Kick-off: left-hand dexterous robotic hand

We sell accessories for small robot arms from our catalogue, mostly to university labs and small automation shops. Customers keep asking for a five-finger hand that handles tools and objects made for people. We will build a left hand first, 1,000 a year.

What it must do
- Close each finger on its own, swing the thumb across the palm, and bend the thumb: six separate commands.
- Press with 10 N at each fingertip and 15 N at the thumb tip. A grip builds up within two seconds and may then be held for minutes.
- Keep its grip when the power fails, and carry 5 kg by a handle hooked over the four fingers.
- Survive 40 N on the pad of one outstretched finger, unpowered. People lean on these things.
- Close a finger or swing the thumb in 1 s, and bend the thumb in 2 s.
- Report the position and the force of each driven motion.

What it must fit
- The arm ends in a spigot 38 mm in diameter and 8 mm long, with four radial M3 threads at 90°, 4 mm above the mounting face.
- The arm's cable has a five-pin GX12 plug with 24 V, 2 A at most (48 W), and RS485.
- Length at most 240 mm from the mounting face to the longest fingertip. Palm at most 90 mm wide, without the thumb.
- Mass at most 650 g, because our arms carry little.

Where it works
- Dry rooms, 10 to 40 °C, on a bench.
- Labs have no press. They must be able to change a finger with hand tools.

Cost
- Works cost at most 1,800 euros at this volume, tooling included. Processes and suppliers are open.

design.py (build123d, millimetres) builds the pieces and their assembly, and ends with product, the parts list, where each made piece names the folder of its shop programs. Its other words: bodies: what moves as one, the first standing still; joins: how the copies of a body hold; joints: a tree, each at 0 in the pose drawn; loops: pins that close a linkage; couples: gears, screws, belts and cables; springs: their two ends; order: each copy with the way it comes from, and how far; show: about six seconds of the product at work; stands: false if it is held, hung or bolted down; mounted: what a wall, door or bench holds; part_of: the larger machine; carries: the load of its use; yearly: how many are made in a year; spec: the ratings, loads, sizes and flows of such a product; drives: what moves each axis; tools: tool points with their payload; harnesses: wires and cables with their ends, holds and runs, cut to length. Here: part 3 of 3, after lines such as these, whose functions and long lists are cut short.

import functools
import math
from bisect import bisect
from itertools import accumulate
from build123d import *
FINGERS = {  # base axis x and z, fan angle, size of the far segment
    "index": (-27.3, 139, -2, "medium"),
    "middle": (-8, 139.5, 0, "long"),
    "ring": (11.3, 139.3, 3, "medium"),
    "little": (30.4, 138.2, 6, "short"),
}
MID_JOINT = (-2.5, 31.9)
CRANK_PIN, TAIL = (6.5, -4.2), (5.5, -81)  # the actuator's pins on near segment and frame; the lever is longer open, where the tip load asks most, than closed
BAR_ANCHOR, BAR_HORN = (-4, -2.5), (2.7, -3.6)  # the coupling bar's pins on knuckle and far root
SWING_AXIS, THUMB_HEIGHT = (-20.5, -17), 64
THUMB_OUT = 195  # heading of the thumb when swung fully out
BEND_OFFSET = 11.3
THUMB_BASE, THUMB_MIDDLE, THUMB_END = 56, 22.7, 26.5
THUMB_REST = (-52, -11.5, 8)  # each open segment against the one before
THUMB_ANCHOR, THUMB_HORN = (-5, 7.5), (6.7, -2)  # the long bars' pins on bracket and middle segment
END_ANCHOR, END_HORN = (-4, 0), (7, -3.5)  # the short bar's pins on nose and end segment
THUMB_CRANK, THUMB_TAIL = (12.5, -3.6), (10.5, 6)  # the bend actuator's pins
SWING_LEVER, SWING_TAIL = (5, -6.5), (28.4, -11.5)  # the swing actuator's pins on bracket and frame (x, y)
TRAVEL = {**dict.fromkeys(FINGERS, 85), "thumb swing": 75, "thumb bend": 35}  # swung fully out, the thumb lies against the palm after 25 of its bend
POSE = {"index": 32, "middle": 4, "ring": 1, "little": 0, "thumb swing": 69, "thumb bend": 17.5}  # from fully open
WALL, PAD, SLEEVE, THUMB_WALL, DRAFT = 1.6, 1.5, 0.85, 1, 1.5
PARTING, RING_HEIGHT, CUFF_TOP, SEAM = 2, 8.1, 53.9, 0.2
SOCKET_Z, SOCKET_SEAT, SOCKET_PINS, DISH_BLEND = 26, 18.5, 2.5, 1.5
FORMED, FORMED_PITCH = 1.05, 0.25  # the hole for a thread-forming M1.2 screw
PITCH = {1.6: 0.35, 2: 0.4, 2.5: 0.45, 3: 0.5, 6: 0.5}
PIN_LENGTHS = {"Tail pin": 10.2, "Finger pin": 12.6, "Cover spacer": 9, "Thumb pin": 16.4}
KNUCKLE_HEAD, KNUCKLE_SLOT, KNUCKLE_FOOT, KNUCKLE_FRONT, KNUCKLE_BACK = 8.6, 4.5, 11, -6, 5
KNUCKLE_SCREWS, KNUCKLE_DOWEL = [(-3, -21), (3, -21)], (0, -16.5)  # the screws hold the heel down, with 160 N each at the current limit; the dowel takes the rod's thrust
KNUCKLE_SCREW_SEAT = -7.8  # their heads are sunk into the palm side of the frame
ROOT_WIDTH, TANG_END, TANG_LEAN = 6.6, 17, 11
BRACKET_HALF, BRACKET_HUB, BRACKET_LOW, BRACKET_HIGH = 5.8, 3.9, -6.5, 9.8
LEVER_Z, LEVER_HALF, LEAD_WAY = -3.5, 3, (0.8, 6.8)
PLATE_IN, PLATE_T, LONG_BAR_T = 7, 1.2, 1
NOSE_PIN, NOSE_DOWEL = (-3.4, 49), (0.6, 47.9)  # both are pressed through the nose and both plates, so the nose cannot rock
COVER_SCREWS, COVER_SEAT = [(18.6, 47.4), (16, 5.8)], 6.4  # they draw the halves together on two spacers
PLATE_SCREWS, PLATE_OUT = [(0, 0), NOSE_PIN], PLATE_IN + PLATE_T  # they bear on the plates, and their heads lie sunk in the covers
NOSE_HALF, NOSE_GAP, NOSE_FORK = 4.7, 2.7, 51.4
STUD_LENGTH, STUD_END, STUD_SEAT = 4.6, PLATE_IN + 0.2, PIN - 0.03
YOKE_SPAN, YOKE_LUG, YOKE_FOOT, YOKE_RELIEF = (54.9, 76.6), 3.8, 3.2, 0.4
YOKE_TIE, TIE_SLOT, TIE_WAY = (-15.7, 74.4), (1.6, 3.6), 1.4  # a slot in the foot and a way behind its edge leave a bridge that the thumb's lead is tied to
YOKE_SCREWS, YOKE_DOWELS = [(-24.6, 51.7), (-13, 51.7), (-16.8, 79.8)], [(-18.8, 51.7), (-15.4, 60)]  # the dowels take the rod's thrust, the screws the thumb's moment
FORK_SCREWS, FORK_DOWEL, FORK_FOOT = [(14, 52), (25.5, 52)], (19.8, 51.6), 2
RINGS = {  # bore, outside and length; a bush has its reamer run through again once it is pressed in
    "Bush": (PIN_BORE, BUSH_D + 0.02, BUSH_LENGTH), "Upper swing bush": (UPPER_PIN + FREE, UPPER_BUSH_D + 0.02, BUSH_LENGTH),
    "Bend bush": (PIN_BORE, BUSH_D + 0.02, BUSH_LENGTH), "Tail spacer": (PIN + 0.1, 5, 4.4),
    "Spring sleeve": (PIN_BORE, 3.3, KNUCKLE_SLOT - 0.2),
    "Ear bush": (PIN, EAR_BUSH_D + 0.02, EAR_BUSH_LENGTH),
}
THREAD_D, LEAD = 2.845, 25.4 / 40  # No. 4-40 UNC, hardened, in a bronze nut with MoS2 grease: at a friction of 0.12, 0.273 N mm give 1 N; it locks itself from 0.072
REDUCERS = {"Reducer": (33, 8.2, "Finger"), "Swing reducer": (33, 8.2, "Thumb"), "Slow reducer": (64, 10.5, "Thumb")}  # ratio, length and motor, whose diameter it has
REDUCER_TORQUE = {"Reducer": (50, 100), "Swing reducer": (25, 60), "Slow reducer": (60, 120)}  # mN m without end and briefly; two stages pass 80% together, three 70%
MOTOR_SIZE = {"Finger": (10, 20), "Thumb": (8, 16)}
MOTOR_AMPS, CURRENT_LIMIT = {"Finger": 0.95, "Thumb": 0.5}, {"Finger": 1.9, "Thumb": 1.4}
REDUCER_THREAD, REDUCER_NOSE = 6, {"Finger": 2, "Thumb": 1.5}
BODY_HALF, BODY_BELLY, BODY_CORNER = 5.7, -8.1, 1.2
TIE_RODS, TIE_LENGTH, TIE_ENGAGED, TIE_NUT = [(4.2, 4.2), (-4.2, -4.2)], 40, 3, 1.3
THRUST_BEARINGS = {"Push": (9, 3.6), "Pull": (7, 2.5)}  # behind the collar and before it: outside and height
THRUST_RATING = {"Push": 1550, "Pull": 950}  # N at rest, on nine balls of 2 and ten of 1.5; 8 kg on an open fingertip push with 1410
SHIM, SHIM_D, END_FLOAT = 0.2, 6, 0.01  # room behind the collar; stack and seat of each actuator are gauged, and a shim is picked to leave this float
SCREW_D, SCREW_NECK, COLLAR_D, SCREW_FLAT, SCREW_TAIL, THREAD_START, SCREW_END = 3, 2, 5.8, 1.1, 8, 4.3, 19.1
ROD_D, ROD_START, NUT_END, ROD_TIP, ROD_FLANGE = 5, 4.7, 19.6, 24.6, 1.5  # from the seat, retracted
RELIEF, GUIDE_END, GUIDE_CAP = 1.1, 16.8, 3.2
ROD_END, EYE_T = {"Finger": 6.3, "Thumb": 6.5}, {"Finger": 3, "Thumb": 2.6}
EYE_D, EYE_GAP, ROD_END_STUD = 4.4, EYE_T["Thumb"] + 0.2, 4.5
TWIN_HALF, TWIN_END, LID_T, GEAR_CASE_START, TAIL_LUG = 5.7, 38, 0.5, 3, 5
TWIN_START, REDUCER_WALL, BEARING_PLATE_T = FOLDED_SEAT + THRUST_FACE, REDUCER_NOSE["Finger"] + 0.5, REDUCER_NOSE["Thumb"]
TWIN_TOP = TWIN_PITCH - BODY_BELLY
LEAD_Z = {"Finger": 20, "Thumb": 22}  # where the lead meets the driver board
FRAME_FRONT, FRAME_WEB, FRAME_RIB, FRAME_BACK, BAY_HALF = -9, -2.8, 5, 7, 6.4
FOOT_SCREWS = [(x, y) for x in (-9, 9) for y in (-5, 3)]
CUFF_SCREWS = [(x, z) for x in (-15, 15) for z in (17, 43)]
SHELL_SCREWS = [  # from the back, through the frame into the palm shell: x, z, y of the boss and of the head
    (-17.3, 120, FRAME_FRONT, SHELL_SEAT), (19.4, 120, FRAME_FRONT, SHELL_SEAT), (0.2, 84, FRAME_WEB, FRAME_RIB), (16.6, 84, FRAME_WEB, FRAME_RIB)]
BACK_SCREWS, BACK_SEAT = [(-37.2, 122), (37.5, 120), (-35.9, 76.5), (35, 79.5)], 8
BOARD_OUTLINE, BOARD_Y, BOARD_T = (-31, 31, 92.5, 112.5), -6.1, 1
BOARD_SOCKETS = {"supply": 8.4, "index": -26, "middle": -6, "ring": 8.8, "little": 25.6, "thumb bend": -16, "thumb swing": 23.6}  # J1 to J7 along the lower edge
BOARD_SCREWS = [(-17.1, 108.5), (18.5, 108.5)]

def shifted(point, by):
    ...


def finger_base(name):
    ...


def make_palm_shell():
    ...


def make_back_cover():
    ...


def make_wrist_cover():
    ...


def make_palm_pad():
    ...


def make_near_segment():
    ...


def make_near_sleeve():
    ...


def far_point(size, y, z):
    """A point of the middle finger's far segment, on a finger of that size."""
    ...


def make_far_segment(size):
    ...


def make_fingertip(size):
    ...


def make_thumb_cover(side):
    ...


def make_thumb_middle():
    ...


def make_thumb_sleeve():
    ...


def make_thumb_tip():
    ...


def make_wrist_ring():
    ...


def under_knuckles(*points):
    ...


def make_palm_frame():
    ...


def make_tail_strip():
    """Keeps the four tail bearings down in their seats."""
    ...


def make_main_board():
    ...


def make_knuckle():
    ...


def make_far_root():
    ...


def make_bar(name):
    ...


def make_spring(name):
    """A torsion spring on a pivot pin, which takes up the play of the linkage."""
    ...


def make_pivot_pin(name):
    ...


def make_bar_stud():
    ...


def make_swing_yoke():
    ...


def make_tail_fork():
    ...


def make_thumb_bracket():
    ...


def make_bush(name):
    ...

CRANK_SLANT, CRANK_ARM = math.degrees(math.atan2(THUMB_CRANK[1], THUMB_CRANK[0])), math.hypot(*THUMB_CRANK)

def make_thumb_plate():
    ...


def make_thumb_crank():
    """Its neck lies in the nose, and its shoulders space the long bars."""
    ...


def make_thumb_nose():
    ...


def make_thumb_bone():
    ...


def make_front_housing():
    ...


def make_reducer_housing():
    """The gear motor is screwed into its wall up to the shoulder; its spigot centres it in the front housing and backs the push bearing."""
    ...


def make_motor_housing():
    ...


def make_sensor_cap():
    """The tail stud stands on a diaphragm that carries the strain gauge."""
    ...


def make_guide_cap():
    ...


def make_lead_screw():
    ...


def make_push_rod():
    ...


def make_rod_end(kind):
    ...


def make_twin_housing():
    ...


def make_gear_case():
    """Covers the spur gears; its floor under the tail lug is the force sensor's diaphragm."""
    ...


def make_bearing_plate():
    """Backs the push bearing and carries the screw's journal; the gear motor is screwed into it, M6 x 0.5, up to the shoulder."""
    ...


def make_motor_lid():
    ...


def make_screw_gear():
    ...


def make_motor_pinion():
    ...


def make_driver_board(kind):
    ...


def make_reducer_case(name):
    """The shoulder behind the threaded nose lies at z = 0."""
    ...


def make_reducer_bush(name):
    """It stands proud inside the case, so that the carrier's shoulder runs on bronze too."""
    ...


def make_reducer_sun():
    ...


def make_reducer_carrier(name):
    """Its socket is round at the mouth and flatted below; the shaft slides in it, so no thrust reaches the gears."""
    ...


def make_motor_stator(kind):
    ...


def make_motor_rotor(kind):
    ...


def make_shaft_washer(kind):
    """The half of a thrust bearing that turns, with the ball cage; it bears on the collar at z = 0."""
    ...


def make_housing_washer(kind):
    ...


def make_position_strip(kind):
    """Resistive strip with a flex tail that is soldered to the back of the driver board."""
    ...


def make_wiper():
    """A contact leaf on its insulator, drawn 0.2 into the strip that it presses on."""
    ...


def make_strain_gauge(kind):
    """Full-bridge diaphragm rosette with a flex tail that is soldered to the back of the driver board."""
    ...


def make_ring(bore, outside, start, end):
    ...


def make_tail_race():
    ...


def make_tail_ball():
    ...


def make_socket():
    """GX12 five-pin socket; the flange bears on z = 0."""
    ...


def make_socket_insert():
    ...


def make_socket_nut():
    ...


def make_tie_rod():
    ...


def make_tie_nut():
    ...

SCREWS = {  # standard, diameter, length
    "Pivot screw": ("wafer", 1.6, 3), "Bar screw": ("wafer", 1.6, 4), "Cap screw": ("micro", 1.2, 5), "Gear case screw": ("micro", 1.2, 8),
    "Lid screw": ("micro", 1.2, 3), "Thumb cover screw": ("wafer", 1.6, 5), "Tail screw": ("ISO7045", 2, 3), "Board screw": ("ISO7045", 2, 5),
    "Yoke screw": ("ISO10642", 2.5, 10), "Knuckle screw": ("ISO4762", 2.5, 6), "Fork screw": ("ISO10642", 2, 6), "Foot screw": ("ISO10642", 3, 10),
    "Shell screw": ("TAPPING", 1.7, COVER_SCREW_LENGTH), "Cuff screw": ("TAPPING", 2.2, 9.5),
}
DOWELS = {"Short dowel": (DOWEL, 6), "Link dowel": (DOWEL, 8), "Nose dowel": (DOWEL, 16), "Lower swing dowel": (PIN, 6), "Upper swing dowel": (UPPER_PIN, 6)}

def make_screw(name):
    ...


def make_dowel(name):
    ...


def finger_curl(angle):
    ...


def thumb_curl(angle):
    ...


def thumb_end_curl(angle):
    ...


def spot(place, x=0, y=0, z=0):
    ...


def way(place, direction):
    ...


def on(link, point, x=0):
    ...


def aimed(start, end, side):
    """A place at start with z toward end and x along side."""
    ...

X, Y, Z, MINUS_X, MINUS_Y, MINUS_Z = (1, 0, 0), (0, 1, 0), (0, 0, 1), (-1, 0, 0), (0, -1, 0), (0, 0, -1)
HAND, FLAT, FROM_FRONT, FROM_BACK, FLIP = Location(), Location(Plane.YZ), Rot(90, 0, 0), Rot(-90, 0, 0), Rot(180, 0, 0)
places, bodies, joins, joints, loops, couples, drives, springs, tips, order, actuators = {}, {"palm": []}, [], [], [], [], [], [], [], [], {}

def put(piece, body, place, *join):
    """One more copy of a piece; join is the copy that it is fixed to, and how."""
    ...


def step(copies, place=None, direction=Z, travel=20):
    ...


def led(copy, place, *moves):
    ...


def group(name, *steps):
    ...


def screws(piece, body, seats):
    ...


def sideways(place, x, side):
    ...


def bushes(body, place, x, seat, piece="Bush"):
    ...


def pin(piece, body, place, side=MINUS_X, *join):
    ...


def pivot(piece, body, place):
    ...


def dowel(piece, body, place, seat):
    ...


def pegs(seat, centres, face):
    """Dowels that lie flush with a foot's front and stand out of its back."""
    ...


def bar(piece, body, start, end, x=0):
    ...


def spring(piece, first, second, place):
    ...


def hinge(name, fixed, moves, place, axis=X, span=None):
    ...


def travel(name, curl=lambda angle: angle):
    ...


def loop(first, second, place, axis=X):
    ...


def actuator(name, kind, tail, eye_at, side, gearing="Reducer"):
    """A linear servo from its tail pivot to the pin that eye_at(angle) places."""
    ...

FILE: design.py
def finger(name):
    near, far, link, size = f"{name} near", f"{name} far", f"{name} bar", FINGERS[name][3]
    base = finger_base(name)
    near_at = base * Rot(POSE[name], 0, 0)
    mid = on(near_at, MID_JOINT)
    far_at = mid * Rot(finger_curl(POSE[name]), 0, 0)
    anchor, horn = on(base, BAR_ANCHOR), on(far_at, BAR_HORN)
    hinge(name, "palm", near, base, span=travel(name))
    hinge(f"{name} curl", near, far, mid, span=travel(name, finger_curl))
    hinge(link, "palm", link, anchor)
    loop(link, far, horn)

    knuckle, segment, root = put("Knuckle", "palm", base), put("Near segment", near, near_at), put("Far root", far, far_at)
    body = put(f"Far segment {size}", far, far_at, root, "glue")
    tip = put(f"Fingertip {size}", far, far_at, body, "glue")
    tips.append((tip, on(far_at, far_point(size, -15, 40))))
    eye_at = lambda angle: on(base * Rot(angle, 0, 0), CRANK_PIN)
    hinge(f"{name} tail", "palm", f"{name} actuator", on(base, TAIL))  # a ball joint, which the rod end leaves only this swing
    unit = actuator(name, "Finger", on(base, TAIL), eye_at, way(base, X))
    loop(f"{name} rod", near, eye_at(POSE[name]))
    coils = ("Index spring", "Index curl spring") if name == "index" else ("Finger spring", "Curl spring")
    sleeve = put("Spring sleeve", near, sideways(near_at, -RINGS["Spring sleeve"][2] / 2, 1))  # centres the coil on the pin
    sleeved_spring = group(f"{name} spring", step(spring(coils[0], "palm", near, base)), step(sleeve, base, X, 6))
    return group(
        name, step(knuckle), step(put("Short dowel", "palm", base * Pos(0, FRAME_FRONT + 0.3, KNUCKLE_DOWEL[1]) * FROM_BACK, knuckle, "press"), base, MINUS_Y, 8),
        *bushes("palm", base, KNUCKLE_HEAD / 2, knuckle), step(bar("Finger bar", link, anchor, horn), base, MINUS_Y, 10),
        dowel("Link dowel", "palm", anchor, knuckle), step(sleeved_spring, base, Y, 12),
        step(group(near, step(segment), *bushes(near, near_at, PIN_LENGTHS["Finger pin"] / 2, segment, "Ear bush")), aimed(anchor, horn, way(base, X)), Z, 42),
        *pivot("Finger pin", near, near_at),
        step(group(far, step(root), *bushes(far, far_at, ROOT_WIDTH / 2, root)), near_at, Z, 15), dowel("Short dowel", far, horn, root),
        step(spring(coils[1], near, far, mid), near_at, MINUS_Y, 12), *pivot("Finger pin", near, mid),
        step(put("Near sleeve", near, near_at, segment, "glue"), near_at, Z, 45), step(body, far_at * Rot(TANG_LEAN, 0, 0), Z, 16), step(tip, far_at * Rot(2 * TANG_LEAN, 0, 0), Z, 20),
        step(unit, base, Y, 20), dowel("Link dowel", near, eye_at(POSE[name]), segment))


def bracket_at(angle):
    return Pos(*SWING_AXIS, THUMB_HEIGHT) * Rot(0, 0, THUMB_OUT + angle - 90)


def swing_eye(angle):
    return bracket_at(angle) * Pos(*SWING_LEVER, LEVER_Z)


def thumb_links(angle):
    base = bracket_at(POSE["thumb swing"]) * Pos(0, BEND_OFFSET, 0) * Rot(THUMB_REST[0] + angle, 0, 0)
    middle = base * Pos(0, 0, THUMB_BASE) * Rot(THUMB_REST[1] + thumb_curl(angle), 0, 0)
    return base, middle, middle * Pos(0, 0, THUMB_MIDDLE) * Rot(THUMB_REST[2] + thumb_end_curl(angle), 0, 0)


def swing_drive():
    """Bracket, actuator and yoke: their dowels are pressed on the bench, where an anvil through the lead's way backs each lug."""
    name, turret, tail = "thumb swing", "thumb bracket", Pos(*SWING_TAIL, THUMB_HEIGHT + LEVER_Z)
    swung, eye = bracket_at(POSE[name]), swing_eye(POSE[name])
    hinge(name, "palm", turret, swung, Z, travel(name))
    hinge(f"{name} tail", "palm", f"{name} actuator", tail, Z)
    unit = actuator(name, "Thumb", tail, swing_eye, Vector(Z).cross(eye.position - tail.position), "Swing reducer")
    loop(f"{name} rod", turret, eye, Z)
    bracket, yoke = put("Thumb bracket", turret, swung), put("Swing yoke", "palm", HAND)
    sides = lambda piece, point, x: [step(put(piece, turret, sideways(on(swung, point), x, side) * FLIP, bracket, "press"), swung, (side, 0, 0), 6) for side in (1, -1)]
    return group(
        "swing drive", step(bracket),
        step(put("Bush", turret, swung * Pos(0, 0, BRACKET_LOW), bracket, "press"), HAND, MINUS_Z, 5),
        step(put("Upper swing bush", turret, swung * Pos(0, 0, BRACKET_HIGH) * FLIP, bracket, "press"), HAND, Z, 5),
        *sides("Bend bush", (BEND_OFFSET, 0), BRACKET_HALF), *sides("Bar stud", shifted(THUMB_ANCHOR, (BEND_OFFSET, 0)), STUD_END - STUD_LENGTH / 2),
        step(unit, HAND, Y, 15), step(put("Short dowel", turret, eye * Pos(0, 0, -LEVER_HALF), bracket, "press"), HAND, MINUS_Z, 8),
        step(group("yoke", step(yoke), pegs(yoke, YOKE_DOWELS, FRAME_WEB - YOKE_FOOT)), HAND, Y, 25),
        step(put("Lower swing dowel", "palm", Pos(*SWING_AXIS, YOKE_SPAN[0]), yoke, "press"), HAND, MINUS_Z, 8),
        step(put("Upper swing dowel", "palm", Pos(*SWING_AXIS, YOKE_SPAN[1]) * FLIP, yoke, "press"), HAND, Z, 8))


def thumb():
    """Built on the bench, then hung on its bracket by slip pins and screws, so that it comes off again before the palm shell."""
    name, turret, base, middle, end = "thumb bend", "thumb bracket", "thumb base", "thumb middle", "thumb end"
    swung, (base_at, middle_at, end_at) = bracket_at(POSE["thumb swing"]), thumb_links(POSE[name])
    anchor, horn, tail = on(swung, shifted(THUMB_ANCHOR, (BEND_OFFSET, 0))), on(middle_at, THUMB_HORN), on(base_at, THUMB_TAIL)
    end_anchor, end_horn = on(base_at, shifted(END_ANCHOR, (0, THUMB_BASE))), on(end_at, END_HORN)
    eye_at = lambda angle: on(middle_at * Rot(thumb_curl(angle) - thumb_curl(POSE[name]), 0, 0), THUMB_CRANK)
    hinge(name, turret, base, base_at, span=travel(name))
    hinge("thumb curl", base, middle, middle_at, span=travel(name, thumb_curl))
    hinge("thumb end curl", middle, end, end_at, span=travel(name, thumb_end_curl))
    hinge("thumb long bars", turret, "thumb long bars", anchor)
    hinge("thumb short bar", base, "thumb short bar", end_anchor)
    hinge(f"{name} tail", base, f"{name} actuator", tail)
    unit = actuator(name, "Thumb", tail, eye_at, way(base_at, MINUS_X), "Slow reducer")
    loop("thumb long bars", middle, horn)
    loop("thumb short bar", end, end_horn)
    loop(f"{name} rod", middle, eye_at(POSE[name]))

    bone, shell, nose = put("Thumb bone", end, end_at), put("Thumb middle", middle, middle_at), put("Thumb nose", base, base_at)
    crank, tip = put("Thumb crank", middle, middle_at * Rot(CRANK_SLANT, 0, 0)), put("Thumb tip", end, end_at, bone, "glue")
    tips.append((tip, on(end_at, (-5.5, 20))))
    nose_pins = [dowel("Nose dowel", base, on(base_at, NOSE_DOWEL), nose), pin("Thumb pin", base, on(base_at, NOSE_PIN), MINUS_X, nose, "press")]
    tail_pin = pin("Thumb pin", base, tail)

    cover = lambda piece, side: step(put(piece, base, base_at), base_at, (side, 0, 0), 16)
    plate_screw = lambda side, point: screws("Pivot screw", base, [sideways(on(base_at, point), PLATE_OUT, side)])
    spacer_screws = lambda side: screws("Thumb cover screw", base, [sideways(on(base_at, point), COVER_SEAT, side) for point in COVER_SCREWS])
    pair = lambda piece, place, x, thick: [step(put(piece, base, place * Pos(start, 0, 0) * FLAT), base_at, side, 15) for start, side in ((x, X), (-x - thick, MINUS_X))]
    plates = pair("Thumb plate", base_at, PLATE_IN, PLATE_T)
    joins.extend([*plate["put"], *peg["put"], "press"] for plate in plates for peg in (*nose_pins, tail_pin))
    outer_bar, inner_bar = (bar("Thumb long bar", "thumb long bars", anchor, horn, side * (PLATE_IN + BRACKET_HALF) / 2) for side in (1, -1))
    digit = group(
        "thumb", step(bone), *bushes(end, end_at, ROOT_WIDTH / 2, bone), step(spring("Thumb spring", end, middle, middle_at * Pos(0, 0, THUMB_MIDDLE)), end_at, MINUS_Z, 10),
        step(bar("Thumb short bar", "thumb short bar", end_anchor, end_horn), middle_at, MINUS_Z, 10), dowel("Short dowel", end, end_horn, bone),
        step(group("nose", step(nose), *bushes(base, middle_at, NOSE_HALF, nose), *nose_pins), base_at, MINUS_Z, 10),
        dowel("Link dowel", base, end_anchor, nose),
        led(group(middle, step(shell), step(put("Thumb sleeve", middle, middle_at, shell, "glue"), middle_at, Z, 25)), middle_at, (0, 0, 3.5), (0, -16, 50)),
        *pivot("Finger pin", middle, end_at), step(tip, end_at, Z, 26),
        step(group("bend drive", step(unit), step(crank, middle_at, MINUS_Y, 10), dowel("Link dowel", middle, eye_at(POSE[name]), crank)), base_at, (0, 0.9, -0.45), 25),
        *pivot("Thumb pin", middle, middle_at), tail_pin,
        *pair("Tail spacer", tail, TAIL_LUG / 2 + 0.1, RINGS["Tail spacer"][2]), *plates,
        plate_screw(1, NOSE_PIN), plate_screw(-1, NOSE_PIN), cover("Thumb cover inner", -1),
        step([put("Cover spacer", base, sideways(on(base_at, point), 0, 1)) for point in COVER_SCREWS], base_at, X, 20), spacer_screws(-1))
    return [  # the inner bar needs no screw: it runs between actuator and plate, which keep it on its stud
        step(outer_bar, swung, X, 5), screws("Bar screw", turret, [sideways(anchor, STUD_END, 1)]), led(inner_bar, swung, (-1.6, 0, 0), (0, 20, 0)),
        step(digit, aimed(anchor, horn, way(swung, X)), Z, 65), *pivot("Thumb pin", middle, horn), pin("Thumb pin", base, base_at, X), plate_screw(-1, (0, 0)), plate_screw(1, (0, 0)),
        cover("Thumb cover outer", 1), spacer_screws(1)]


def hand():
    frame, shell, fork = (put(piece, "palm", HAND) for piece in ("Palm frame", "Palm shell", "Tail fork"))
    fingers = [finger(name) for name in FINGERS]
    swing, hang_thumb, socket_at = swing_drive(), thumb(), Pos(0, SOCKET_SEAT - WALL, SOCKET_Z) * FROM_BACK
    cuff = group("cuff", step(put("Wrist cover", "palm", HAND)), step([put("Socket", "palm", socket_at), put("Socket insert", "palm", socket_at, "Socket-1", "press")], HAND, MINUS_Y, 15),
                 step(put("Socket nut", "palm", socket_at * Pos(0, 0, WALL)), HAND, Y, 12))
    pegged_fork = group("fork", step(fork), pegs(fork, [FORK_DOWEL], FRAME_WEB - FORK_FOOT))
    order.extend([
        step(frame), step(put("Wrist ring", "palm", HAND), HAND, MINUS_Z, 10), screws("Foot screw", "palm", [Pos(x, y, RING_HEIGHT) * FLIP for x, y in FOOT_SCREWS]),
        *[step(name, HAND, Y, 20) for name in fingers], screws("Knuckle screw", "palm", [Pos(x, KNUCKLE_SCREW_SEAT, z) * FROM_FRONT for x, z in under_knuckles(*KNUCKLE_SCREWS)]),
        step(put("Main board", "palm", Pos(0, BOARD_Y, 0) * FROM_FRONT), HAND, MINUS_Y, 10),
        screws("Board screw", "palm", [Pos(x, BOARD_Y - BOARD_T, z) * FROM_FRONT for x, z in BOARD_SCREWS]),
        step(pegged_fork, HAND, MINUS_Y, 10), screws("Fork screw", "palm", [Pos(x, FRAME_WEB - FORK_FOOT, z) * FROM_FRONT for x, z in FORK_SCREWS]),
        step(swing, HAND, MINUS_Y, 20), screws("Yoke screw", "palm", [Pos(x, FRAME_WEB - YOKE_FOOT, z) * FROM_FRONT for x, z in YOKE_SCREWS]),
        *pivot("Tail pin", "palm", Pos(*SWING_TAIL, THUMB_HEIGHT + LEVER_Z) * Rot(0, -90, 0)),
        step(cuff, HAND, Y, 30), screws("Cuff screw", "palm", [Pos(x, FRAME_BACK - 3.5, z) * FROM_FRONT for x, z in CUFF_SCREWS]),
        step(shell, HAND, MINUS_Y, 40), screws("Shell screw", "palm", [Pos(x, head, z) * FROM_BACK for x, z, _, head in SHELL_SCREWS]),
        step(put("Palm pad", "palm", HAND, shell, "glue"), HAND, MINUS_Y, 25), *hang_thumb,
        step(put("Tail strip", "palm", HAND), HAND, Y, 10),
        step(put("Back cover", "palm", HAND), HAND, Y, 20), screws("Shell screw", "palm", [Pos(x, BACK_SEAT, z) * FROM_BACK for x, z in BACK_SCREWS])])


hand()


# ---- Wiring
# +24 V, 2 A: from the arm through the GX12 socket and the supply harness to J1, the 2 A fuse and the step-down converter; RS485 comes the same way.
# +8 V, 5 A: from that converter through a 2 A fuse and a six-wire lead for each servo (J2 to J7): two 1 A contacts for each pole, two for the serial bus.
# +3.3 V: a regulator on each board feeds its controller, and in a servo the position strip and the strain gauge through their flex tails.
# Each motor hangs on the four-MOSFET bridge of its driver board. A shunt measures its current, and the controller shortens the pulses at 1.9 A in a finger, 1.4 A in the thumb's swing and 1 A in its bend.
# A five-finger grip at rated force takes 1.7 A from the rail, and 4 A with all five stalled at their limits. The drives ramp up, and slow down together if their sum nears 5 A.
# Braking returns 1 J at most to the rail: 300 uF of bulk capacitors and a 1500 W clamp diode keep it under 11 V, against the 12 V that the upper MOSFETs' gates bear. The controller measures it and eases the ramps from 9 V.
# The screws lock themselves: there are no brakes, and a grip is held without current. More than the rated current flows for two seconds at most; a thermistor watches each motor.
def motor_leads(name):
    unit = actuators[name]
    motor, inline = unit["motor place"], unit["kind"] == "Finger"
    return {"name": f"{name} motor leads", "after": unit["board"] if inline else f"@{name} gear motor",
            "ends": {"motor": {"on": unit["motor"], "by": "lead", "at": spot(motor, 0, 2, -MOTOR_SIZE[unit["kind"]][1]),
                               "out": way(motor, MINUS_Z), "row": way(motor, MINUS_X), "pitch": 1.6},
                     "driver": {"board": unit["board"], "ref": "J2", "out": way(motor, Y)}},
            "runs": [["motor", 9, "driver"]],
            "wires": [[net, f"motor.{k}", f"driver.{k}", f"AWG28 {colour} PTFE", MOTOR_AMPS[unit["kind"]]] for k, (net, colour) in enumerate((("MA", "red"), ("MB", "blue")), 1)]}


def servo_lead(name, holds, *run, after="Main board-1", cover="sleeve"):
    share, socket = MOTOR_AMPS[actuators[name]["kind"]] / 2, list(BOARD_SOCKETS).index(name) + 1
    cores = [(f"SERVO{socket}>+8V", "red", share)] * 2 + [("GND", "black", share)] * 2 + [("CMD", "yellow", 0.01), ("REPLY", "white", 0.01)]
    return {"name": f"{name} lead", "after": after, "holds": holds,
            "ends": {"servo": {"board": actuators[name]["board"], "ref": "J1"}, "main": {"board": "Main board-1", "ref": f"J{socket}", "keyed": "a label on each lead"}},
            "runs": [{"via": ["servo", *run, "main"], **({"cover": cover} if cover else {})}],
            "wires": [[net, f"main.{k}", f"servo.{k}", f"AWG30 {colour} silicone", amps] for k, (net, colour, amps) in enumerate(cores, 1)]}


def finger_lead(name):
    """Potted into the actuator's window, so that no pull reaches the solder."""
    unit = actuators[name]
    potting = {"by": "glue", "on": unit["tube"], "at": spot(unit["place"], 0, BODY_BELLY, LEAD_Z["Finger"] + 3.6), "along": way(unit["place"], (0, -0.5, 1))}
    lead = servo_lead(name, {"potting": potting}, 3, "potting", 26, cover=None)
    lead["ends"]["servo"]["out"] = way(unit["place"], (0, -0.2, 1))
    return lead


def taped(name):
    """The hold behind a thumb servo's plug."""
    unit = actuators[name]
    return {"by": "tape", "on": unit["board"], "at": spot(unit["place"], 0, TWIN_TOP + 0.5, TWIN_START + 3.4), "along": way(unit["place"], MINUS_Z)}


def bend_lead():
    """Threaded through the bracket across the swing axis and plugged into the main board while the palm is open; the thumb is plugged on once it hangs."""
    swung = bracket_at(POSE["thumb swing"])
    holds = {"tape": {**taped("thumb bend"), "after": "Thumb pin-5"},
             "yoke": {"tie": "Swing yoke-1", "at": [YOKE_TIE[0] + 3.1, FRAME_WEB - YOKE_FOOT - 1.4, YOKE_TIE[1]], "along": Z}}  # it flexes in one loop, which the bracket guides, and both plugs lie still
    lead = servo_lead("thumb bend", holds, 5, "tape", 43, spot(swung, 0, 10.5, 11), spot(swung, 0, 3.5, 4), [-17.5, -11, 67.5], "yoke", 19, after="Tail pin-1")
    lead["ends"]["servo"].update(after="Thumb pin-5", fitted_in_place=True)
    return lead


harnesses = [
    *map(motor_leads, actuators),
    *map(finger_lead, FINGERS),
    servo_lead("thumb swing", {"tape": taped("thumb swing")}, 5, "tape", 22, [22, -10, 79], after="Tail pin-1"),
    bend_lead(),
    {"name": "supply", "after": "Cuff screw-1",
     "ends": {"socket": {"on": "Socket-1", "by": "solder", "at": [0, SOCKET_SEAT - WALL - 5.5, SOCKET_Z], "out": MINUS_Y,
                         "pins": {str(k): spot(Pos(0, SOCKET_SEAT - WALL - 5.5, SOCKET_Z) * Rot(0, 72 * k, 0), z=-SOCKET_PINS) for k in range(1, 5)}},
              "main": {"board": "Main board-1", "ref": "J1"}},
     "runs": [["socket", 90, [1, -8, 32], [5, -17, 45], [8, -20.3, 62], [8.4, -19.6, 77], "main"]],
     "wires": [["GND", "socket.1", "main.2", "AWG26 black silicone", 2], ["+24V", "socket.2", "main.1", "AWG26 red silicone", 2],
               ["A", "socket.3", "main.3", "AWG26 yellow silicone", 0.05], ["B", "socket.4", "main.4", "AWG26 green silicone", 0.05]]},
]


if __name__ == "__main__":
    wrist_ring = make_wrist_ring()
    palm_frame = make_palm_frame()
    palm_shell = make_palm_shell()
    back_cover = make_back_cover()
    wrist_cover = make_wrist_cover()
    palm_pad = make_palm_pad()
    tail_strip = make_tail_strip()
    main_board = make_main_board()
    knuckle = make_knuckle()
    near_segment = make_near_segment()
    near_sleeve = make_near_sleeve()
    finger_bar = make_bar("Finger bar")
    far_root = make_far_root()
    far_segment_long = make_far_segment("long")
    far_segment_medium = make_far_segment("medium")
    far_segment_short = make_far_segment("short")
    fingertip_long = make_fingertip("long")
    fingertip_medium = make_fingertip("medium")
    fingertip_short = make_fingertip("short")
    finger_pin = make_pivot_pin("Finger pin")
    thumb_pin = make_pivot_pin("Thumb pin")
    cover_spacer = make_pivot_pin("Cover spacer")
    tail_pin = make_pivot_pin("Tail pin")
    bar_stud = make_bar_stud()
    finger_spring = make_spring("Finger spring")
    index_spring = make_spring("Index spring")
    curl_spring = make_spring("Curl spring")
    index_curl_spring = make_spring("Index curl spring")
    thumb_spring = make_spring("Thumb spring")
    swing_yoke = make_swing_yoke()
    tail_fork = make_tail_fork()
    thumb_bracket = make_thumb_bracket()
    bush = make_bush("Bush")
    upper_swing_bush = make_bush("Upper swing bush")
    bend_bush = make_bush("Bend bush")
    tail_spacer = make_bush("Tail spacer")
    spring_sleeve = make_bush("Spring sleeve")
    ear_bush = make_bush("Ear bush")
    thumb_plate = make_thumb_plate()
    thumb_crank = make_thumb_crank()
    thumb_long_bar = make_bar("Thumb long bar")
    thumb_short_bar = make_bar("Thumb short bar")
    thumb_nose = make_thumb_nose()
    thumb_bone = make_thumb_bone()
    thumb_cover_outer = make_thumb_cover(1)
    thumb_cover_inner = make_thumb_cover(-1)
    thumb_middle = make_thumb_middle()
    thumb_sleeve = make_thumb_sleeve()
    thumb_tip = make_thumb_tip()
    front_housing = make_front_housing()
    reducer_housing = make_reducer_housing()
    motor_housing = make_motor_housing()
    sensor_cap = make_sensor_cap()
    guide_cap = make_guide_cap()
    lead_screw = make_lead_screw()
    push_rod = make_push_rod()
    finger_rod_end = make_rod_end("Finger")
    thumb_rod_end = make_rod_end("Thumb")
    twin_housing = make_twin_housing()
    gear_case = make_gear_case()
    bearing_plate = make_bearing_plate()
    motor_lid = make_motor_lid()
    screw_gear = make_screw_gear()
    motor_pinion = make_motor_pinion()
    finger_driver_board = make_driver_board("Finger")
    thumb_driver_board = make_driver_board("Thumb")
    finger_motor_stator = make_motor_stator("Finger")
    thumb_motor_stator = make_motor_stator("Thumb")
    finger_motor_rotor = make_motor_rotor("Finger")
    thumb_motor_rotor = make_motor_rotor("Thumb")
    reducer_case = make_reducer_case("Reducer")
    swing_reducer_case = make_reducer_case("Swing reducer")
    slow_reducer_case = make_reducer_case("Slow reducer")
    reducer_bush = make_reducer_bush("Reducer")
    swing_reducer_bush = make_reducer_bush("Swing reducer")
    slow_reducer_bush = make_reducer_bush("Slow reducer")
    reducer_sun = make_reducer_sun()
    swing_reducer_sun = make_reducer_sun()
    slow_reducer_sun = make_reducer_sun()
    reducer_carrier = make_reducer_carrier("Reducer")
    swing_reducer_carrier = make_reducer_carrier("Swing reducer")
    slow_reducer_carrier = make_reducer_carrier("Slow reducer")
    push_shaft_washer = make_shaft_washer("Push")
    pull_shaft_washer = make_shaft_washer("Pull")
    push_housing_washer = make_housing_washer("Push")
    pull_housing_washer = make_housing_washer("Pull")
    thrust_shim = make_ring(SCREW_D, SHIM_D, 0, SHIM - END_FLOAT)
    finger_position_strip = make_position_strip("Finger")
    thumb_position_strip = make_position_strip("Thumb")
    wiper = make_wiper()
    finger_strain_gauge = make_strain_gauge("Finger")
    thumb_strain_gauge = make_strain_gauge("Thumb")
    tail_race = make_tail_race()
    tail_ball = make_tail_ball()
    tie_rod = make_tie_rod()
    tie_nut = make_tie_nut()
    socket = make_socket()
    socket_insert = make_socket_insert()
    socket_nut = make_socket_nut()
    pivot_screw = make_screw("Pivot screw")
    bar_screw = make_screw("Bar screw")
    cap_screw = make_screw("Cap screw")
    gear_case_screw = make_screw("Gear case screw")
    lid_screw = make_screw("Lid screw")
    thumb_cover_screw = make_screw("Thumb cover screw")
    tail_screw = make_screw("Tail screw")
    board_screw = make_screw("Board screw")
    yoke_screw = make_screw("Yoke screw")
    knuckle_screw = make_screw("Knuckle screw")
    fork_screw = make_screw("Fork screw")
    foot_screw = make_screw("Foot screw")
    shell_screw = make_screw("Shell screw")
    cuff_screw = make_screw("Cuff screw")
    short_dowel = make_dowel("Short dowel")
    link_dowel = make_dowel("Link dowel")
    nose_dowel = make_dowel("Nose dowel")
    lower_swing_dowel = make_dowel("Lower swing dowel")
    upper_swing_dowel = make_dowel("Upper swing dowel")
    assembly = Compound(children=[
        *[place * wrist_ring for place in places["Wrist ring"]],  # Wrist ring
        *[place * palm_frame for place in places["Palm frame"]],  # Palm frame
        *[place * palm_shell for place in places["Palm shell"]],  # Palm shell
        *[place * back_cover for place in places["Back cover"]],  # Back cover
        *[place * wrist_cover for place in places["Wrist cover"]],  # Wrist cover
        *[place * palm_pad for place in places["Palm pad"]],  # Palm pad
        *[place * tail_strip for place in places["Tail strip"]],  # Tail strip
        *[place * main_board for place in places["Main board"]],  # Main board
        *[place * knuckle for place in places["Knuckle"]],  # Knuckle
        *[place * near_segment for place in places["Near segment"]],  # Near segment
        *[place * near_sleeve for place in places["Near sleeve"]],  # Near sleeve
        *[place * finger_bar for place in places["Finger bar"]],  # Finger bar
        *[place * far_root for place in places["Far root"]],  # Far root
        *[place * far_segment_long for place in places["Far segment long"]],  # Far segment long
        *[place * far_segment_medium for place in places["Far segment medium"]],  # Far segment medium
        *[place * far_segment_short for place in places["Far segment short"]],  # Far segment short
        *[place * fingertip_long for place in places["Fingertip long"]],  # Fingertip long
        *[place * fingertip_medium for place in places["Fingertip medium"]],  # Fingertip medium
        *[place * fingertip_short for place in places["Fingertip short"]],  # Fingertip short
        *[place * finger_pin for place in places["Finger pin"]],  # Finger pin
        *[place * thumb_pin for place in places["Thumb pin"]],  # Thumb pin
        *[place * cover_spacer for place in places["Cover spacer"]],  # Cover spacer
        *[place * tail_pin for place in places["Tail pin"]],  # Tail pin
        *[place * bar_stud for place in places["Bar stud"]],  # Bar stud
        *[place * finger_spring for place in places["Finger spring"]],  # Finger spring
        *[place * index_spring for place in places["Index spring"]],  # Index spring
        *[place * curl_spring for place in places["Curl spring"]],  # Curl spring
        *[place * index_curl_spring for place in places["Index curl spring"]],  # Index curl spring
        *[place * thumb_spring for place in places["Thumb spring"]],  # Thumb spring
        *[place * swing_yoke for place in places["Swing yoke"]],  # Swing yoke
        *[place * tail_fork for place in places["Tail fork"]],  # Tail fork
        *[place * thumb_bracket for place in places["Thumb bracket"]],  # Thumb bracket
        *[place * bush for place in places["Bush"]],  # Bush
        *[place * upper_swing_bush for place in places["Upper swing bush"]],  # Upper swing bush
        *[place * bend_bush for place in places["Bend bush"]],  # Bend bush
        *[place * tail_spacer for place in places["Tail spacer"]],  # Tail spacer
        *[place * spring_sleeve for place in places["Spring sleeve"]],  # Spring sleeve
        *[place * ear_bush for place in places["Ear bush"]],  # Ear bush
        *[place * thumb_plate for place in places["Thumb plate"]],  # Thumb plate
        *[place * thumb_crank for place in places["Thumb crank"]],  # Thumb crank
        *[place * thumb_long_bar for place in places["Thumb long bar"]],  # Thumb long bar
        *[place * thumb_short_bar for place in places["Thumb short bar"]],  # Thumb short bar
        *[place * thumb_nose for place in places["Thumb nose"]],  # Thumb nose
        *[place * thumb_bone for place in places["Thumb bone"]],  # Thumb bone
        *[place * thumb_cover_outer for place in places["Thumb cover outer"]],  # Thumb cover outer
        *[place * thumb_cover_inner for place in places["Thumb cover inner"]],  # Thumb cover inner
        *[place * thumb_middle for place in places["Thumb middle"]],  # Thumb middle
        *[place * thumb_sleeve for place in places["Thumb sleeve"]],  # Thumb sleeve
        *[place * thumb_tip for place in places["Thumb tip"]],  # Thumb tip
        *[place * front_housing for place in places["Front housing"]],  # Front housing
        *[place * reducer_housing for place in places["Reducer housing"]],  # Reducer housing
        *[place * motor_housing for place in places["Motor housing"]],  # Motor housing
        *[place * sensor_cap for place in places["Sensor cap"]],  # Sensor cap
        *[place * guide_cap for place in places["Guide cap"]],  # Guide cap
        *[place * lead_screw for place in places["Lead screw"]],  # Lead screw
        *[place * push_rod for place in places["Push rod"]],  # Push rod
        *[place * finger_rod_end for place in places["Finger rod end"]],  # Finger rod end
        *[place * thumb_rod_end for place in places["Thumb rod end"]],  # Thumb rod end
        *[place * twin_housing for place in places["Twin housing"]],  # Twin housing
        *[place * gear_case for place in places["Gear case"]],  # Gear case
        *[place * bearing_plate for place in places["Bearing plate"]],  # Bearing plate
        *[place * motor_lid for place in places["Motor lid"]],  # Motor lid
        *[place * screw_gear for place in places["Screw gear"]],  # Screw gear
        *[place * motor_pinion for place in places["Motor pinion"]],  # Motor pinion
        *[place * finger_driver_board for place in places["Finger driver board"]],  # Finger driver board
        *[place * thumb_driver_board for place in places["Thumb driver board"]],  # Thumb driver board
        *[place * finger_motor_stator for place in places["Finger motor stator"]],  # Finger motor stator
        *[place * thumb_motor_stator for place in places["Thumb motor stator"]],  # Thumb motor stator
        *[place * finger_motor_rotor for place in places["Finger motor rotor"]],  # Finger motor rotor
        *[place * thumb_motor_rotor for place in places["Thumb motor rotor"]],  # Thumb motor rotor
        *[place * reducer_case for place in places["Reducer case"]],  # Reducer case
        *[place * swing_reducer_case for place in places["Swing reducer case"]],  # Swing reducer case
        *[place * slow_reducer_case for place in places["Slow reducer case"]],  # Slow reducer case
        *[place * reducer_bush for place in places["Reducer bush"]],  # Reducer bush
        *[place * swing_reducer_bush for place in places["Swing reducer bush"]],  # Swing reducer bush
        *[place * slow_reducer_bush for place in places["Slow reducer bush"]],  # Slow reducer bush
        *[place * reducer_sun for place in places["Reducer sun"]],  # Reducer sun
        *[place * swing_reducer_sun for place in places["Swing reducer sun"]],  # Swing reducer sun
        *[place * slow_reducer_sun for place in places["Slow reducer sun"]],  # Slow reducer sun
        *[place * reducer_carrier for place in places["Reducer carrier"]],  # Reducer carrier
        *[place * swing_reducer_carrier for place in places["Swing reducer carrier"]],  # Swing reducer carrier
        *[place * slow_reducer_carrier for place in places["Slow reducer carrier"]],  # Slow reducer carrier
        *[place * push_shaft_washer for place in places["Push shaft washer"]],  # Push shaft washer
        *[place * pull_shaft_washer for place in places["Pull shaft washer"]],  # Pull shaft washer
        *[place * push_housing_washer for place in places["Push housing washer"]],  # Push housing washer
        *[place * pull_housing_washer for place in places["Pull housing washer"]],  # Pull housing washer
        *[place * thrust_shim for place in places["Thrust shim"]],  # Thrust shim
        *[place * finger_position_strip for place in places["Finger position strip"]],  # Finger position strip
        *[place * thumb_position_strip for place in places["Thumb position strip"]],  # Thumb position strip
        *[place * wiper for place in places["Wiper"]],  # Wiper
        *[place * finger_strain_gauge for place in places["Finger strain gauge"]],  # Finger strain gauge
        *[place * thumb_strain_gauge for place in places["Thumb strain gauge"]],  # Thumb strain gauge
        *[place * tail_race for place in places["Tail race"]],  # Tail race
        *[place * tail_ball for place in places["Tail ball"]],  # Tail ball
        *[place * tie_rod for place in places["Tie rod"]],  # Tie rod
        *[place * tie_nut for place in places["Tie nut"]],  # Tie nut
        *[place * socket for place in places["Socket"]],  # Socket
        *[place * socket_insert for place in places["Socket insert"]],  # Socket insert
        *[place * socket_nut for place in places["Socket nut"]],  # Socket nut
        *[place * pivot_screw for place in places["Pivot screw"]],  # Pivot screw
        *[place * bar_screw for place in places["Bar screw"]],  # Bar screw
        *[place * cap_screw for place in places["Cap screw"]],  # Cap screw
        *[place * gear_case_screw for place in places["Gear case screw"]],  # Gear case screw
        *[place * lid_screw for place in places["Lid screw"]],  # Lid screw
        *[place * thumb_cover_screw for place in places["Thumb cover screw"]],  # Thumb cover screw
        *[place * tail_screw for place in places["Tail screw"]],  # Tail screw
        *[place * board_screw for place in places["Board screw"]],  # Board screw
        *[place * yoke_screw for place in places["Yoke screw"]],  # Yoke screw
        *[place * knuckle_screw for place in places["Knuckle screw"]],  # Knuckle screw
        *[place * fork_screw for place in places["Fork screw"]],  # Fork screw
        *[place * foot_screw for place in places["Foot screw"]],  # Foot screw
        *[place * shell_screw for place in places["Shell screw"]],  # Shell screw
        *[place * cuff_screw for place in places["Cuff screw"]],  # Cuff screw
        *[place * short_dowel for place in places["Short dowel"]],  # Short dowel
        *[place * link_dowel for place in places["Link dowel"]],  # Link dowel
        *[place * nose_dowel for place in places["Nose dowel"]],  # Nose dowel
        *[place * lower_swing_dowel for place in places["Lower swing dowel"]],  # Lower swing dowel
        *[place * upper_swing_dowel for place in places["Upper swing dowel"]],  # Upper swing dowel
    ])


def made(name, material, finish, **more):
    return {name: {"folder": name.lower().replace(" ", "_"), "material": material, "finish": finish, **more}}


def bought(name, finish, **more):
    return {"bought": name, "finish": finish, **more}


def thread(male, d, pitch, start, end):
    return {"male": male, "d": d, "pitch": pitch, "from": [0, 0, start], "to": [0, 0, end]}


def reducer_threads(name):
    _, length, kind = REDUCERS[name]
    return [thread(True, REDUCER_THREAD, PITCH[REDUCER_THREAD], 0, REDUCER_NOSE[kind]), thread(False, 5.5, 0.5, -length, 2 - length)]


def stud_thread(kind):
    return [thread(True, SCREW_D, PITCH[SCREW_D], -ROD_END[kind] - RELIEF, -ROD_END[kind] - ROD_END_STUD)]


def bought_screw(standard, d, length):
    if standard.isupper():
        return bought(f"{standard} {'M' * (standard != 'TAPPING')}{d}x{length}", STEEL)
    kind, pitch = ("wafer head", PITCH[d]) if standard == "wafer" else ("thread-forming micro", -FORMED_PITCH)
    return bought(f"{kind} screw M{d}x{length}, cross recess", STEEL, material="stainless steel 420", threads=[thread(True, d, pitch, 0, -length)])


WHITE, BLACK, RUBBER, METAL, STEEL, NICKEL = "#f2f2f4 plastic", "#232325 plastic", "black rubber", "aluminium", "stainless steel", "nickel"
MOTORS = {"Finger": "coreless DC motor 10x20 mm, 8 V 6 W, 48000 rpm, 1.45 mNm at 0.95 A rated, 1.5 ohm",
          "Thumb": "coreless DC motor 8x16 mm, 8 V 3 W, 45000 rpm, 0.8 mNm at 0.5 A rated, 2.5 mNm stall"}
MOTOR_NOSE = thread(True, 5.5, 0.5, 0, 1.5)
GEARHEADS = {name: f"planetary reducer {MOTOR_SIZE[kind][0]} mm, {ratio}:1, hardened steel gears and pins, {REDUCER_TORQUE[name][0]} mNm continuous, "
                   f"{REDUCER_TORQUE[name][1]} mNm peak, input 50000 rpm for 2 s at a time, to order" for name, (ratio, _, kind) in REDUCERS.items()}

RACES = {kind: f"thrust ball bearing {SCREW_D}x{d}x{high}, grooved, full complement, {THRUST_RATING[kind]} N static, to order" for kind, (d, high) in THRUST_BEARINGS.items()}
SOCKET = "GX12 five-pin panel socket, 5 A"

product = {
    "name": "Five-finger linkage hand, left",
    "yearly": 1000,
    "pieces": {
        **made("Wrist ring", "aluminium 6061-T6", METAL),
        **made("Palm frame", "aluminium 6061-T6", METAL),
        **made("Palm shell", "PC-ABS", WHITE),
        **made("Back cover", "PC-ABS", WHITE),
        **made("Wrist cover", "PC-ABS", WHITE),
        **made("Palm pad", "rubber", RUBBER),
        **made("Tail strip", "PA6-GF30", BLACK),
        **made("Main board", "FR4", BLACK),
        **made("Knuckle", "aluminium 7075-T6", METAL),
        **made("Near segment", "aluminium A380", "#f2f2f4 paint"),
        **made("Near sleeve", "rubber", RUBBER),
        **made("Finger bar", "phosphor bronze", NICKEL),
        **made("Far root", "aluminium 7075-T6", METAL),
        **made("Far segment long", "PC-ABS", WHITE),
        **made("Far segment medium", "PC-ABS", WHITE),
        **made("Far segment short", "PC-ABS", WHITE),
        **made("Fingertip long", "rubber", RUBBER),
        **made("Fingertip medium", "rubber", RUBBER),
        **made("Fingertip short", "rubber", RUBBER),
        **made("Finger pin", "stainless steel 420", STEEL),
        **made("Thumb pin", "stainless steel 420", STEEL),
        **made("Cover spacer", "stainless steel 420", STEEL),
        **made("Tail pin", "stainless steel 420", STEEL),
        **made("Bar stud", "stainless steel 420", STEEL),
        **made("Finger spring", "spring steel", STEEL, flexible=True),
        **made("Index spring", "spring steel", STEEL, flexible=True),
        **made("Curl spring", "spring steel", STEEL, flexible=True),
        **made("Index curl spring", "spring steel", STEEL, flexible=True),
        **made("Thumb spring", "spring steel", STEEL, flexible=True),
        **made("Swing yoke", "aluminium 7075-T6", METAL),
        **made("Tail fork", "aluminium 7075-T6", METAL),
        **made("Thumb bracket", "aluminium 7075-T6", METAL),
        **made("Bush", "phosphor bronze", "bronze"),
        **made("Upper swing bush", "phosphor bronze", "bronze"),
        **made("Bend bush", "phosphor bronze", "bronze"),
        **made("Tail spacer", "acetal (POM)", BLACK),
        **made("Spring sleeve", "phosphor bronze", "bronze"),
        **made("Ear bush", "aluminium 7075-T6", METAL),
        **made("Thumb plate", "stainless spring steel 301", STEEL),  # hard-rolled sheet: the plates bear the thumb's side loads
        **made("Thumb crank", "aluminium 7075-T6", METAL),
        **made("Thumb long bar", "phosphor bronze", NICKEL),
        **made("Thumb short bar", "phosphor bronze", NICKEL),
        **made("Thumb nose", "aluminium 7075-T6", METAL),
        **made("Thumb bone", "aluminium 7075-T6", METAL),
        **made("Thumb cover outer", "PC-ABS", BLACK),
        **made("Thumb cover inner", "PC-ABS", BLACK),
        **made("Thumb middle", "aluminium A380", "#f2f2f4 paint"),
        **made("Thumb sleeve", "rubber", RUBBER),
        **made("Thumb tip", "rubber", RUBBER),
        **made("Front housing", "aluminium 6061-T6", METAL),
        **made("Reducer housing", "aluminium 6061-T6", METAL),
        **made("Motor housing", "aluminium 6063-T6", METAL),
        **made("Sensor cap", "aluminium 7075-T6", METAL),
        **made("Guide cap", "aluminium 6061-T6", METAL),
        **made("Lead screw", "stainless steel 420", STEEL, threads=[thread(True, THREAD_D, LEAD, THREAD_START, SCREW_END)]),
        **made("Push rod", "phosphor bronze", NICKEL, threads=[thread(False, THREAD_D, LEAD, ROD_START, NUT_END), thread(False, SCREW_D, PITCH[SCREW_D], NUT_END, ROD_TIP)]),
        **made("Finger rod end", "phosphor bronze", NICKEL, threads=stud_thread("Finger")),
        **made("Thumb rod end", "phosphor bronze", NICKEL, threads=stud_thread("Thumb")),
        **made("Twin housing", "aluminium 6063-T6", METAL),
        **made("Gear case", "aluminium 7075-T6", METAL),
        **made("Bearing plate", "phosphor bronze", "bronze"),
        **made("Motor lid", "stainless steel 304", STEEL),
        **made("Screw gear", "brass C360", "brass"),
        **made("Motor pinion", "stainless steel 303", STEEL),
        **made("Finger driver board", "FR4", "blue plastic"),
        **made("Thumb driver board", "FR4", "blue plastic"),
        "Finger motor stator": bought(MOTORS["Finger"], STEEL, grams=6.6, threads=[MOTOR_NOSE]),
        "Thumb motor stator": bought(MOTORS["Thumb"], STEEL, grams=3.4, threads=[MOTOR_NOSE]),
        "Finger motor rotor": bought(MOTORS["Finger"], "copper", grams=1.3),
        "Thumb motor rotor": bought(MOTORS["Thumb"], "copper", grams=0.6),
        "Reducer case": bought(GEARHEADS["Reducer"], STEEL, grams=2.4, threads=reducer_threads("Reducer")),
        "Reducer bush": bought(GEARHEADS["Reducer"], "bronze", material="phosphor bronze", grams=0.09),
        "Reducer sun": bought(GEARHEADS["Reducer"], STEEL, grams=0.05),
        "Reducer carrier": bought(GEARHEADS["Reducer"], STEEL, grams=1.8),
        "Swing reducer case": bought(GEARHEADS["Swing reducer"], STEEL, grams=1.6, threads=reducer_threads("Swing reducer")),
        "Swing reducer bush": bought(GEARHEADS["Swing reducer"], "bronze", material="phosphor bronze", grams=0.09),
        "Swing reducer sun": bought(GEARHEADS["Swing reducer"], STEEL, grams=0.05),
        "Swing reducer carrier": bought(GEARHEADS["Swing reducer"], STEEL, grams=1.1),
        "Slow reducer case": bought(GEARHEADS["Slow reducer"], STEEL, grams=1.9, threads=reducer_threads("Slow reducer")),
        "Slow reducer bush": bought(GEARHEADS["Slow reducer"], "bronze", material="phosphor bronze", grams=0.09),
        "Slow reducer sun": bought(GEARHEADS["Slow reducer"], STEEL, grams=0.05),
        "Slow reducer carrier": bought(GEARHEADS["Slow reducer"], STEEL, grams=1.5),
        "Push shaft washer": bought(RACES["Push"], STEEL, grams=0.72),
        "Push housing washer": bought(RACES["Push"], STEEL, grams=0.42),
        "Pull shaft washer": bought(RACES["Pull"], STEEL, grams=0.3),
        "Pull housing washer": bought(RACES["Pull"], STEEL, grams=0.2),
        "Thrust shim": bought(f"precision shim ring {SCREW_D}x{SHIM_D}, picked from a set in steps of 0.01", STEEL, material="spring steel", grams=0.03),
        "Finger position strip": bought("linear potentiometer strip 10 kOhm with short flex tail", "green plastic", grams=0.05),
        "Thumb position strip": bought("linear potentiometer strip 10 kOhm with long flex tail, self-adhesive", "green plastic", grams=0.05, flexible=True),
        "Wiper": bought("potentiometer wiper contact on its insulator", "gold", grams=0.01, flexible=True),
        "Finger strain gauge": bought("full-bridge diaphragm strain gauge 1 kOhm with short flex tail", "#c07820 plastic", grams=0.02),
        "Thumb strain gauge": bought("full-bridge diaphragm strain gauge 1 kOhm with long flex tail", "#c07820 plastic", grams=0.02),
        "Tail race": bought("spherical plain bearing 3x8x3, to order", STEEL, grams=0.65),
        "Tail ball": bought("spherical plain bearing 3x8x3, to order", STEEL, grams=0.4),
        "Tie rod": bought(f"ROD M1.6x{TIE_LENGTH}", STEEL),
        "Tie nut": bought("ISO4032 M1.6", STEEL),
        "Socket": bought(SOCKET, NICKEL, grams=6, threads=[thread(True, 12, 1, 0, 9)]),
        "Socket insert": bought(SOCKET, BLACK, grams=0.2),
        "Socket nut": bought("panel nut M12x1", NICKEL, grams=1, threads=[thread(False, 12, 1, 0, 2)]),
        **{name: bought_screw(*size) for name, size in SCREWS.items()},  # threads in metal, tie nuts and rod ends too, are set with thread locker
        **{name: bought(f"hardened dowel pin {d} m6 x {length}, ISO 8734", STEEL, material="stainless steel 420") for name, (d, length) in DOWELS.items()},
    },
    "bodies": bodies,
    "joins": joins,
    "joints": joints,
    "loops": loops,
    "couples": couples,
    "drives": drives,  # torques at each linkage's shortest lever; the ranges are the controller's, and the rod's flange stops it just beyond them
    "springs": springs,
    "tools": [{"on": copy, "at": spot(place), "payload_kg": 1.5 if copy.startswith("Thumb") else 1} for copy, place in tips],  # the tip forces of 15 and 10 N, as weights
    "harnesses": harnesses,
    "order": order,
    "show": [
        {"move": {name: travel(name)[0] for name in TRAVEL}, "seconds": 1},
        {"move": {name: travel(name)[1] for name in FINGERS}, "seconds": 1},
        {"move": {name: travel(name)[0] for name in FINGERS}, "seconds": 1},
        {"move": {"thumb swing": 1, "thumb bend": -2.5, "index": 12, "middle": 14, "ring": 10, "little": 5}, "seconds": 1},
        {"move": {"index": travel("index")[0], "middle": travel("middle")[0], "ring": 75, "little": 75, "thumb swing": 6, "thumb bend": 15.5}, "seconds": 1},
        {"move": dict.fromkeys(TRAVEL, 0), "seconds": 1},
    ],
    "carries": [{"on": [copy], "newtons": 15 if copy.startswith("Thumb") else 10, "way": way(place, Y)} for copy, place in tips],
    "stands": False,
    "mounted": ["Wrist ring-1"],
    "part_of": "robot arm",
    "spec": {"grams": 540, "size": [None, None, 217.8], "volts": 24, "watts": 48},
}
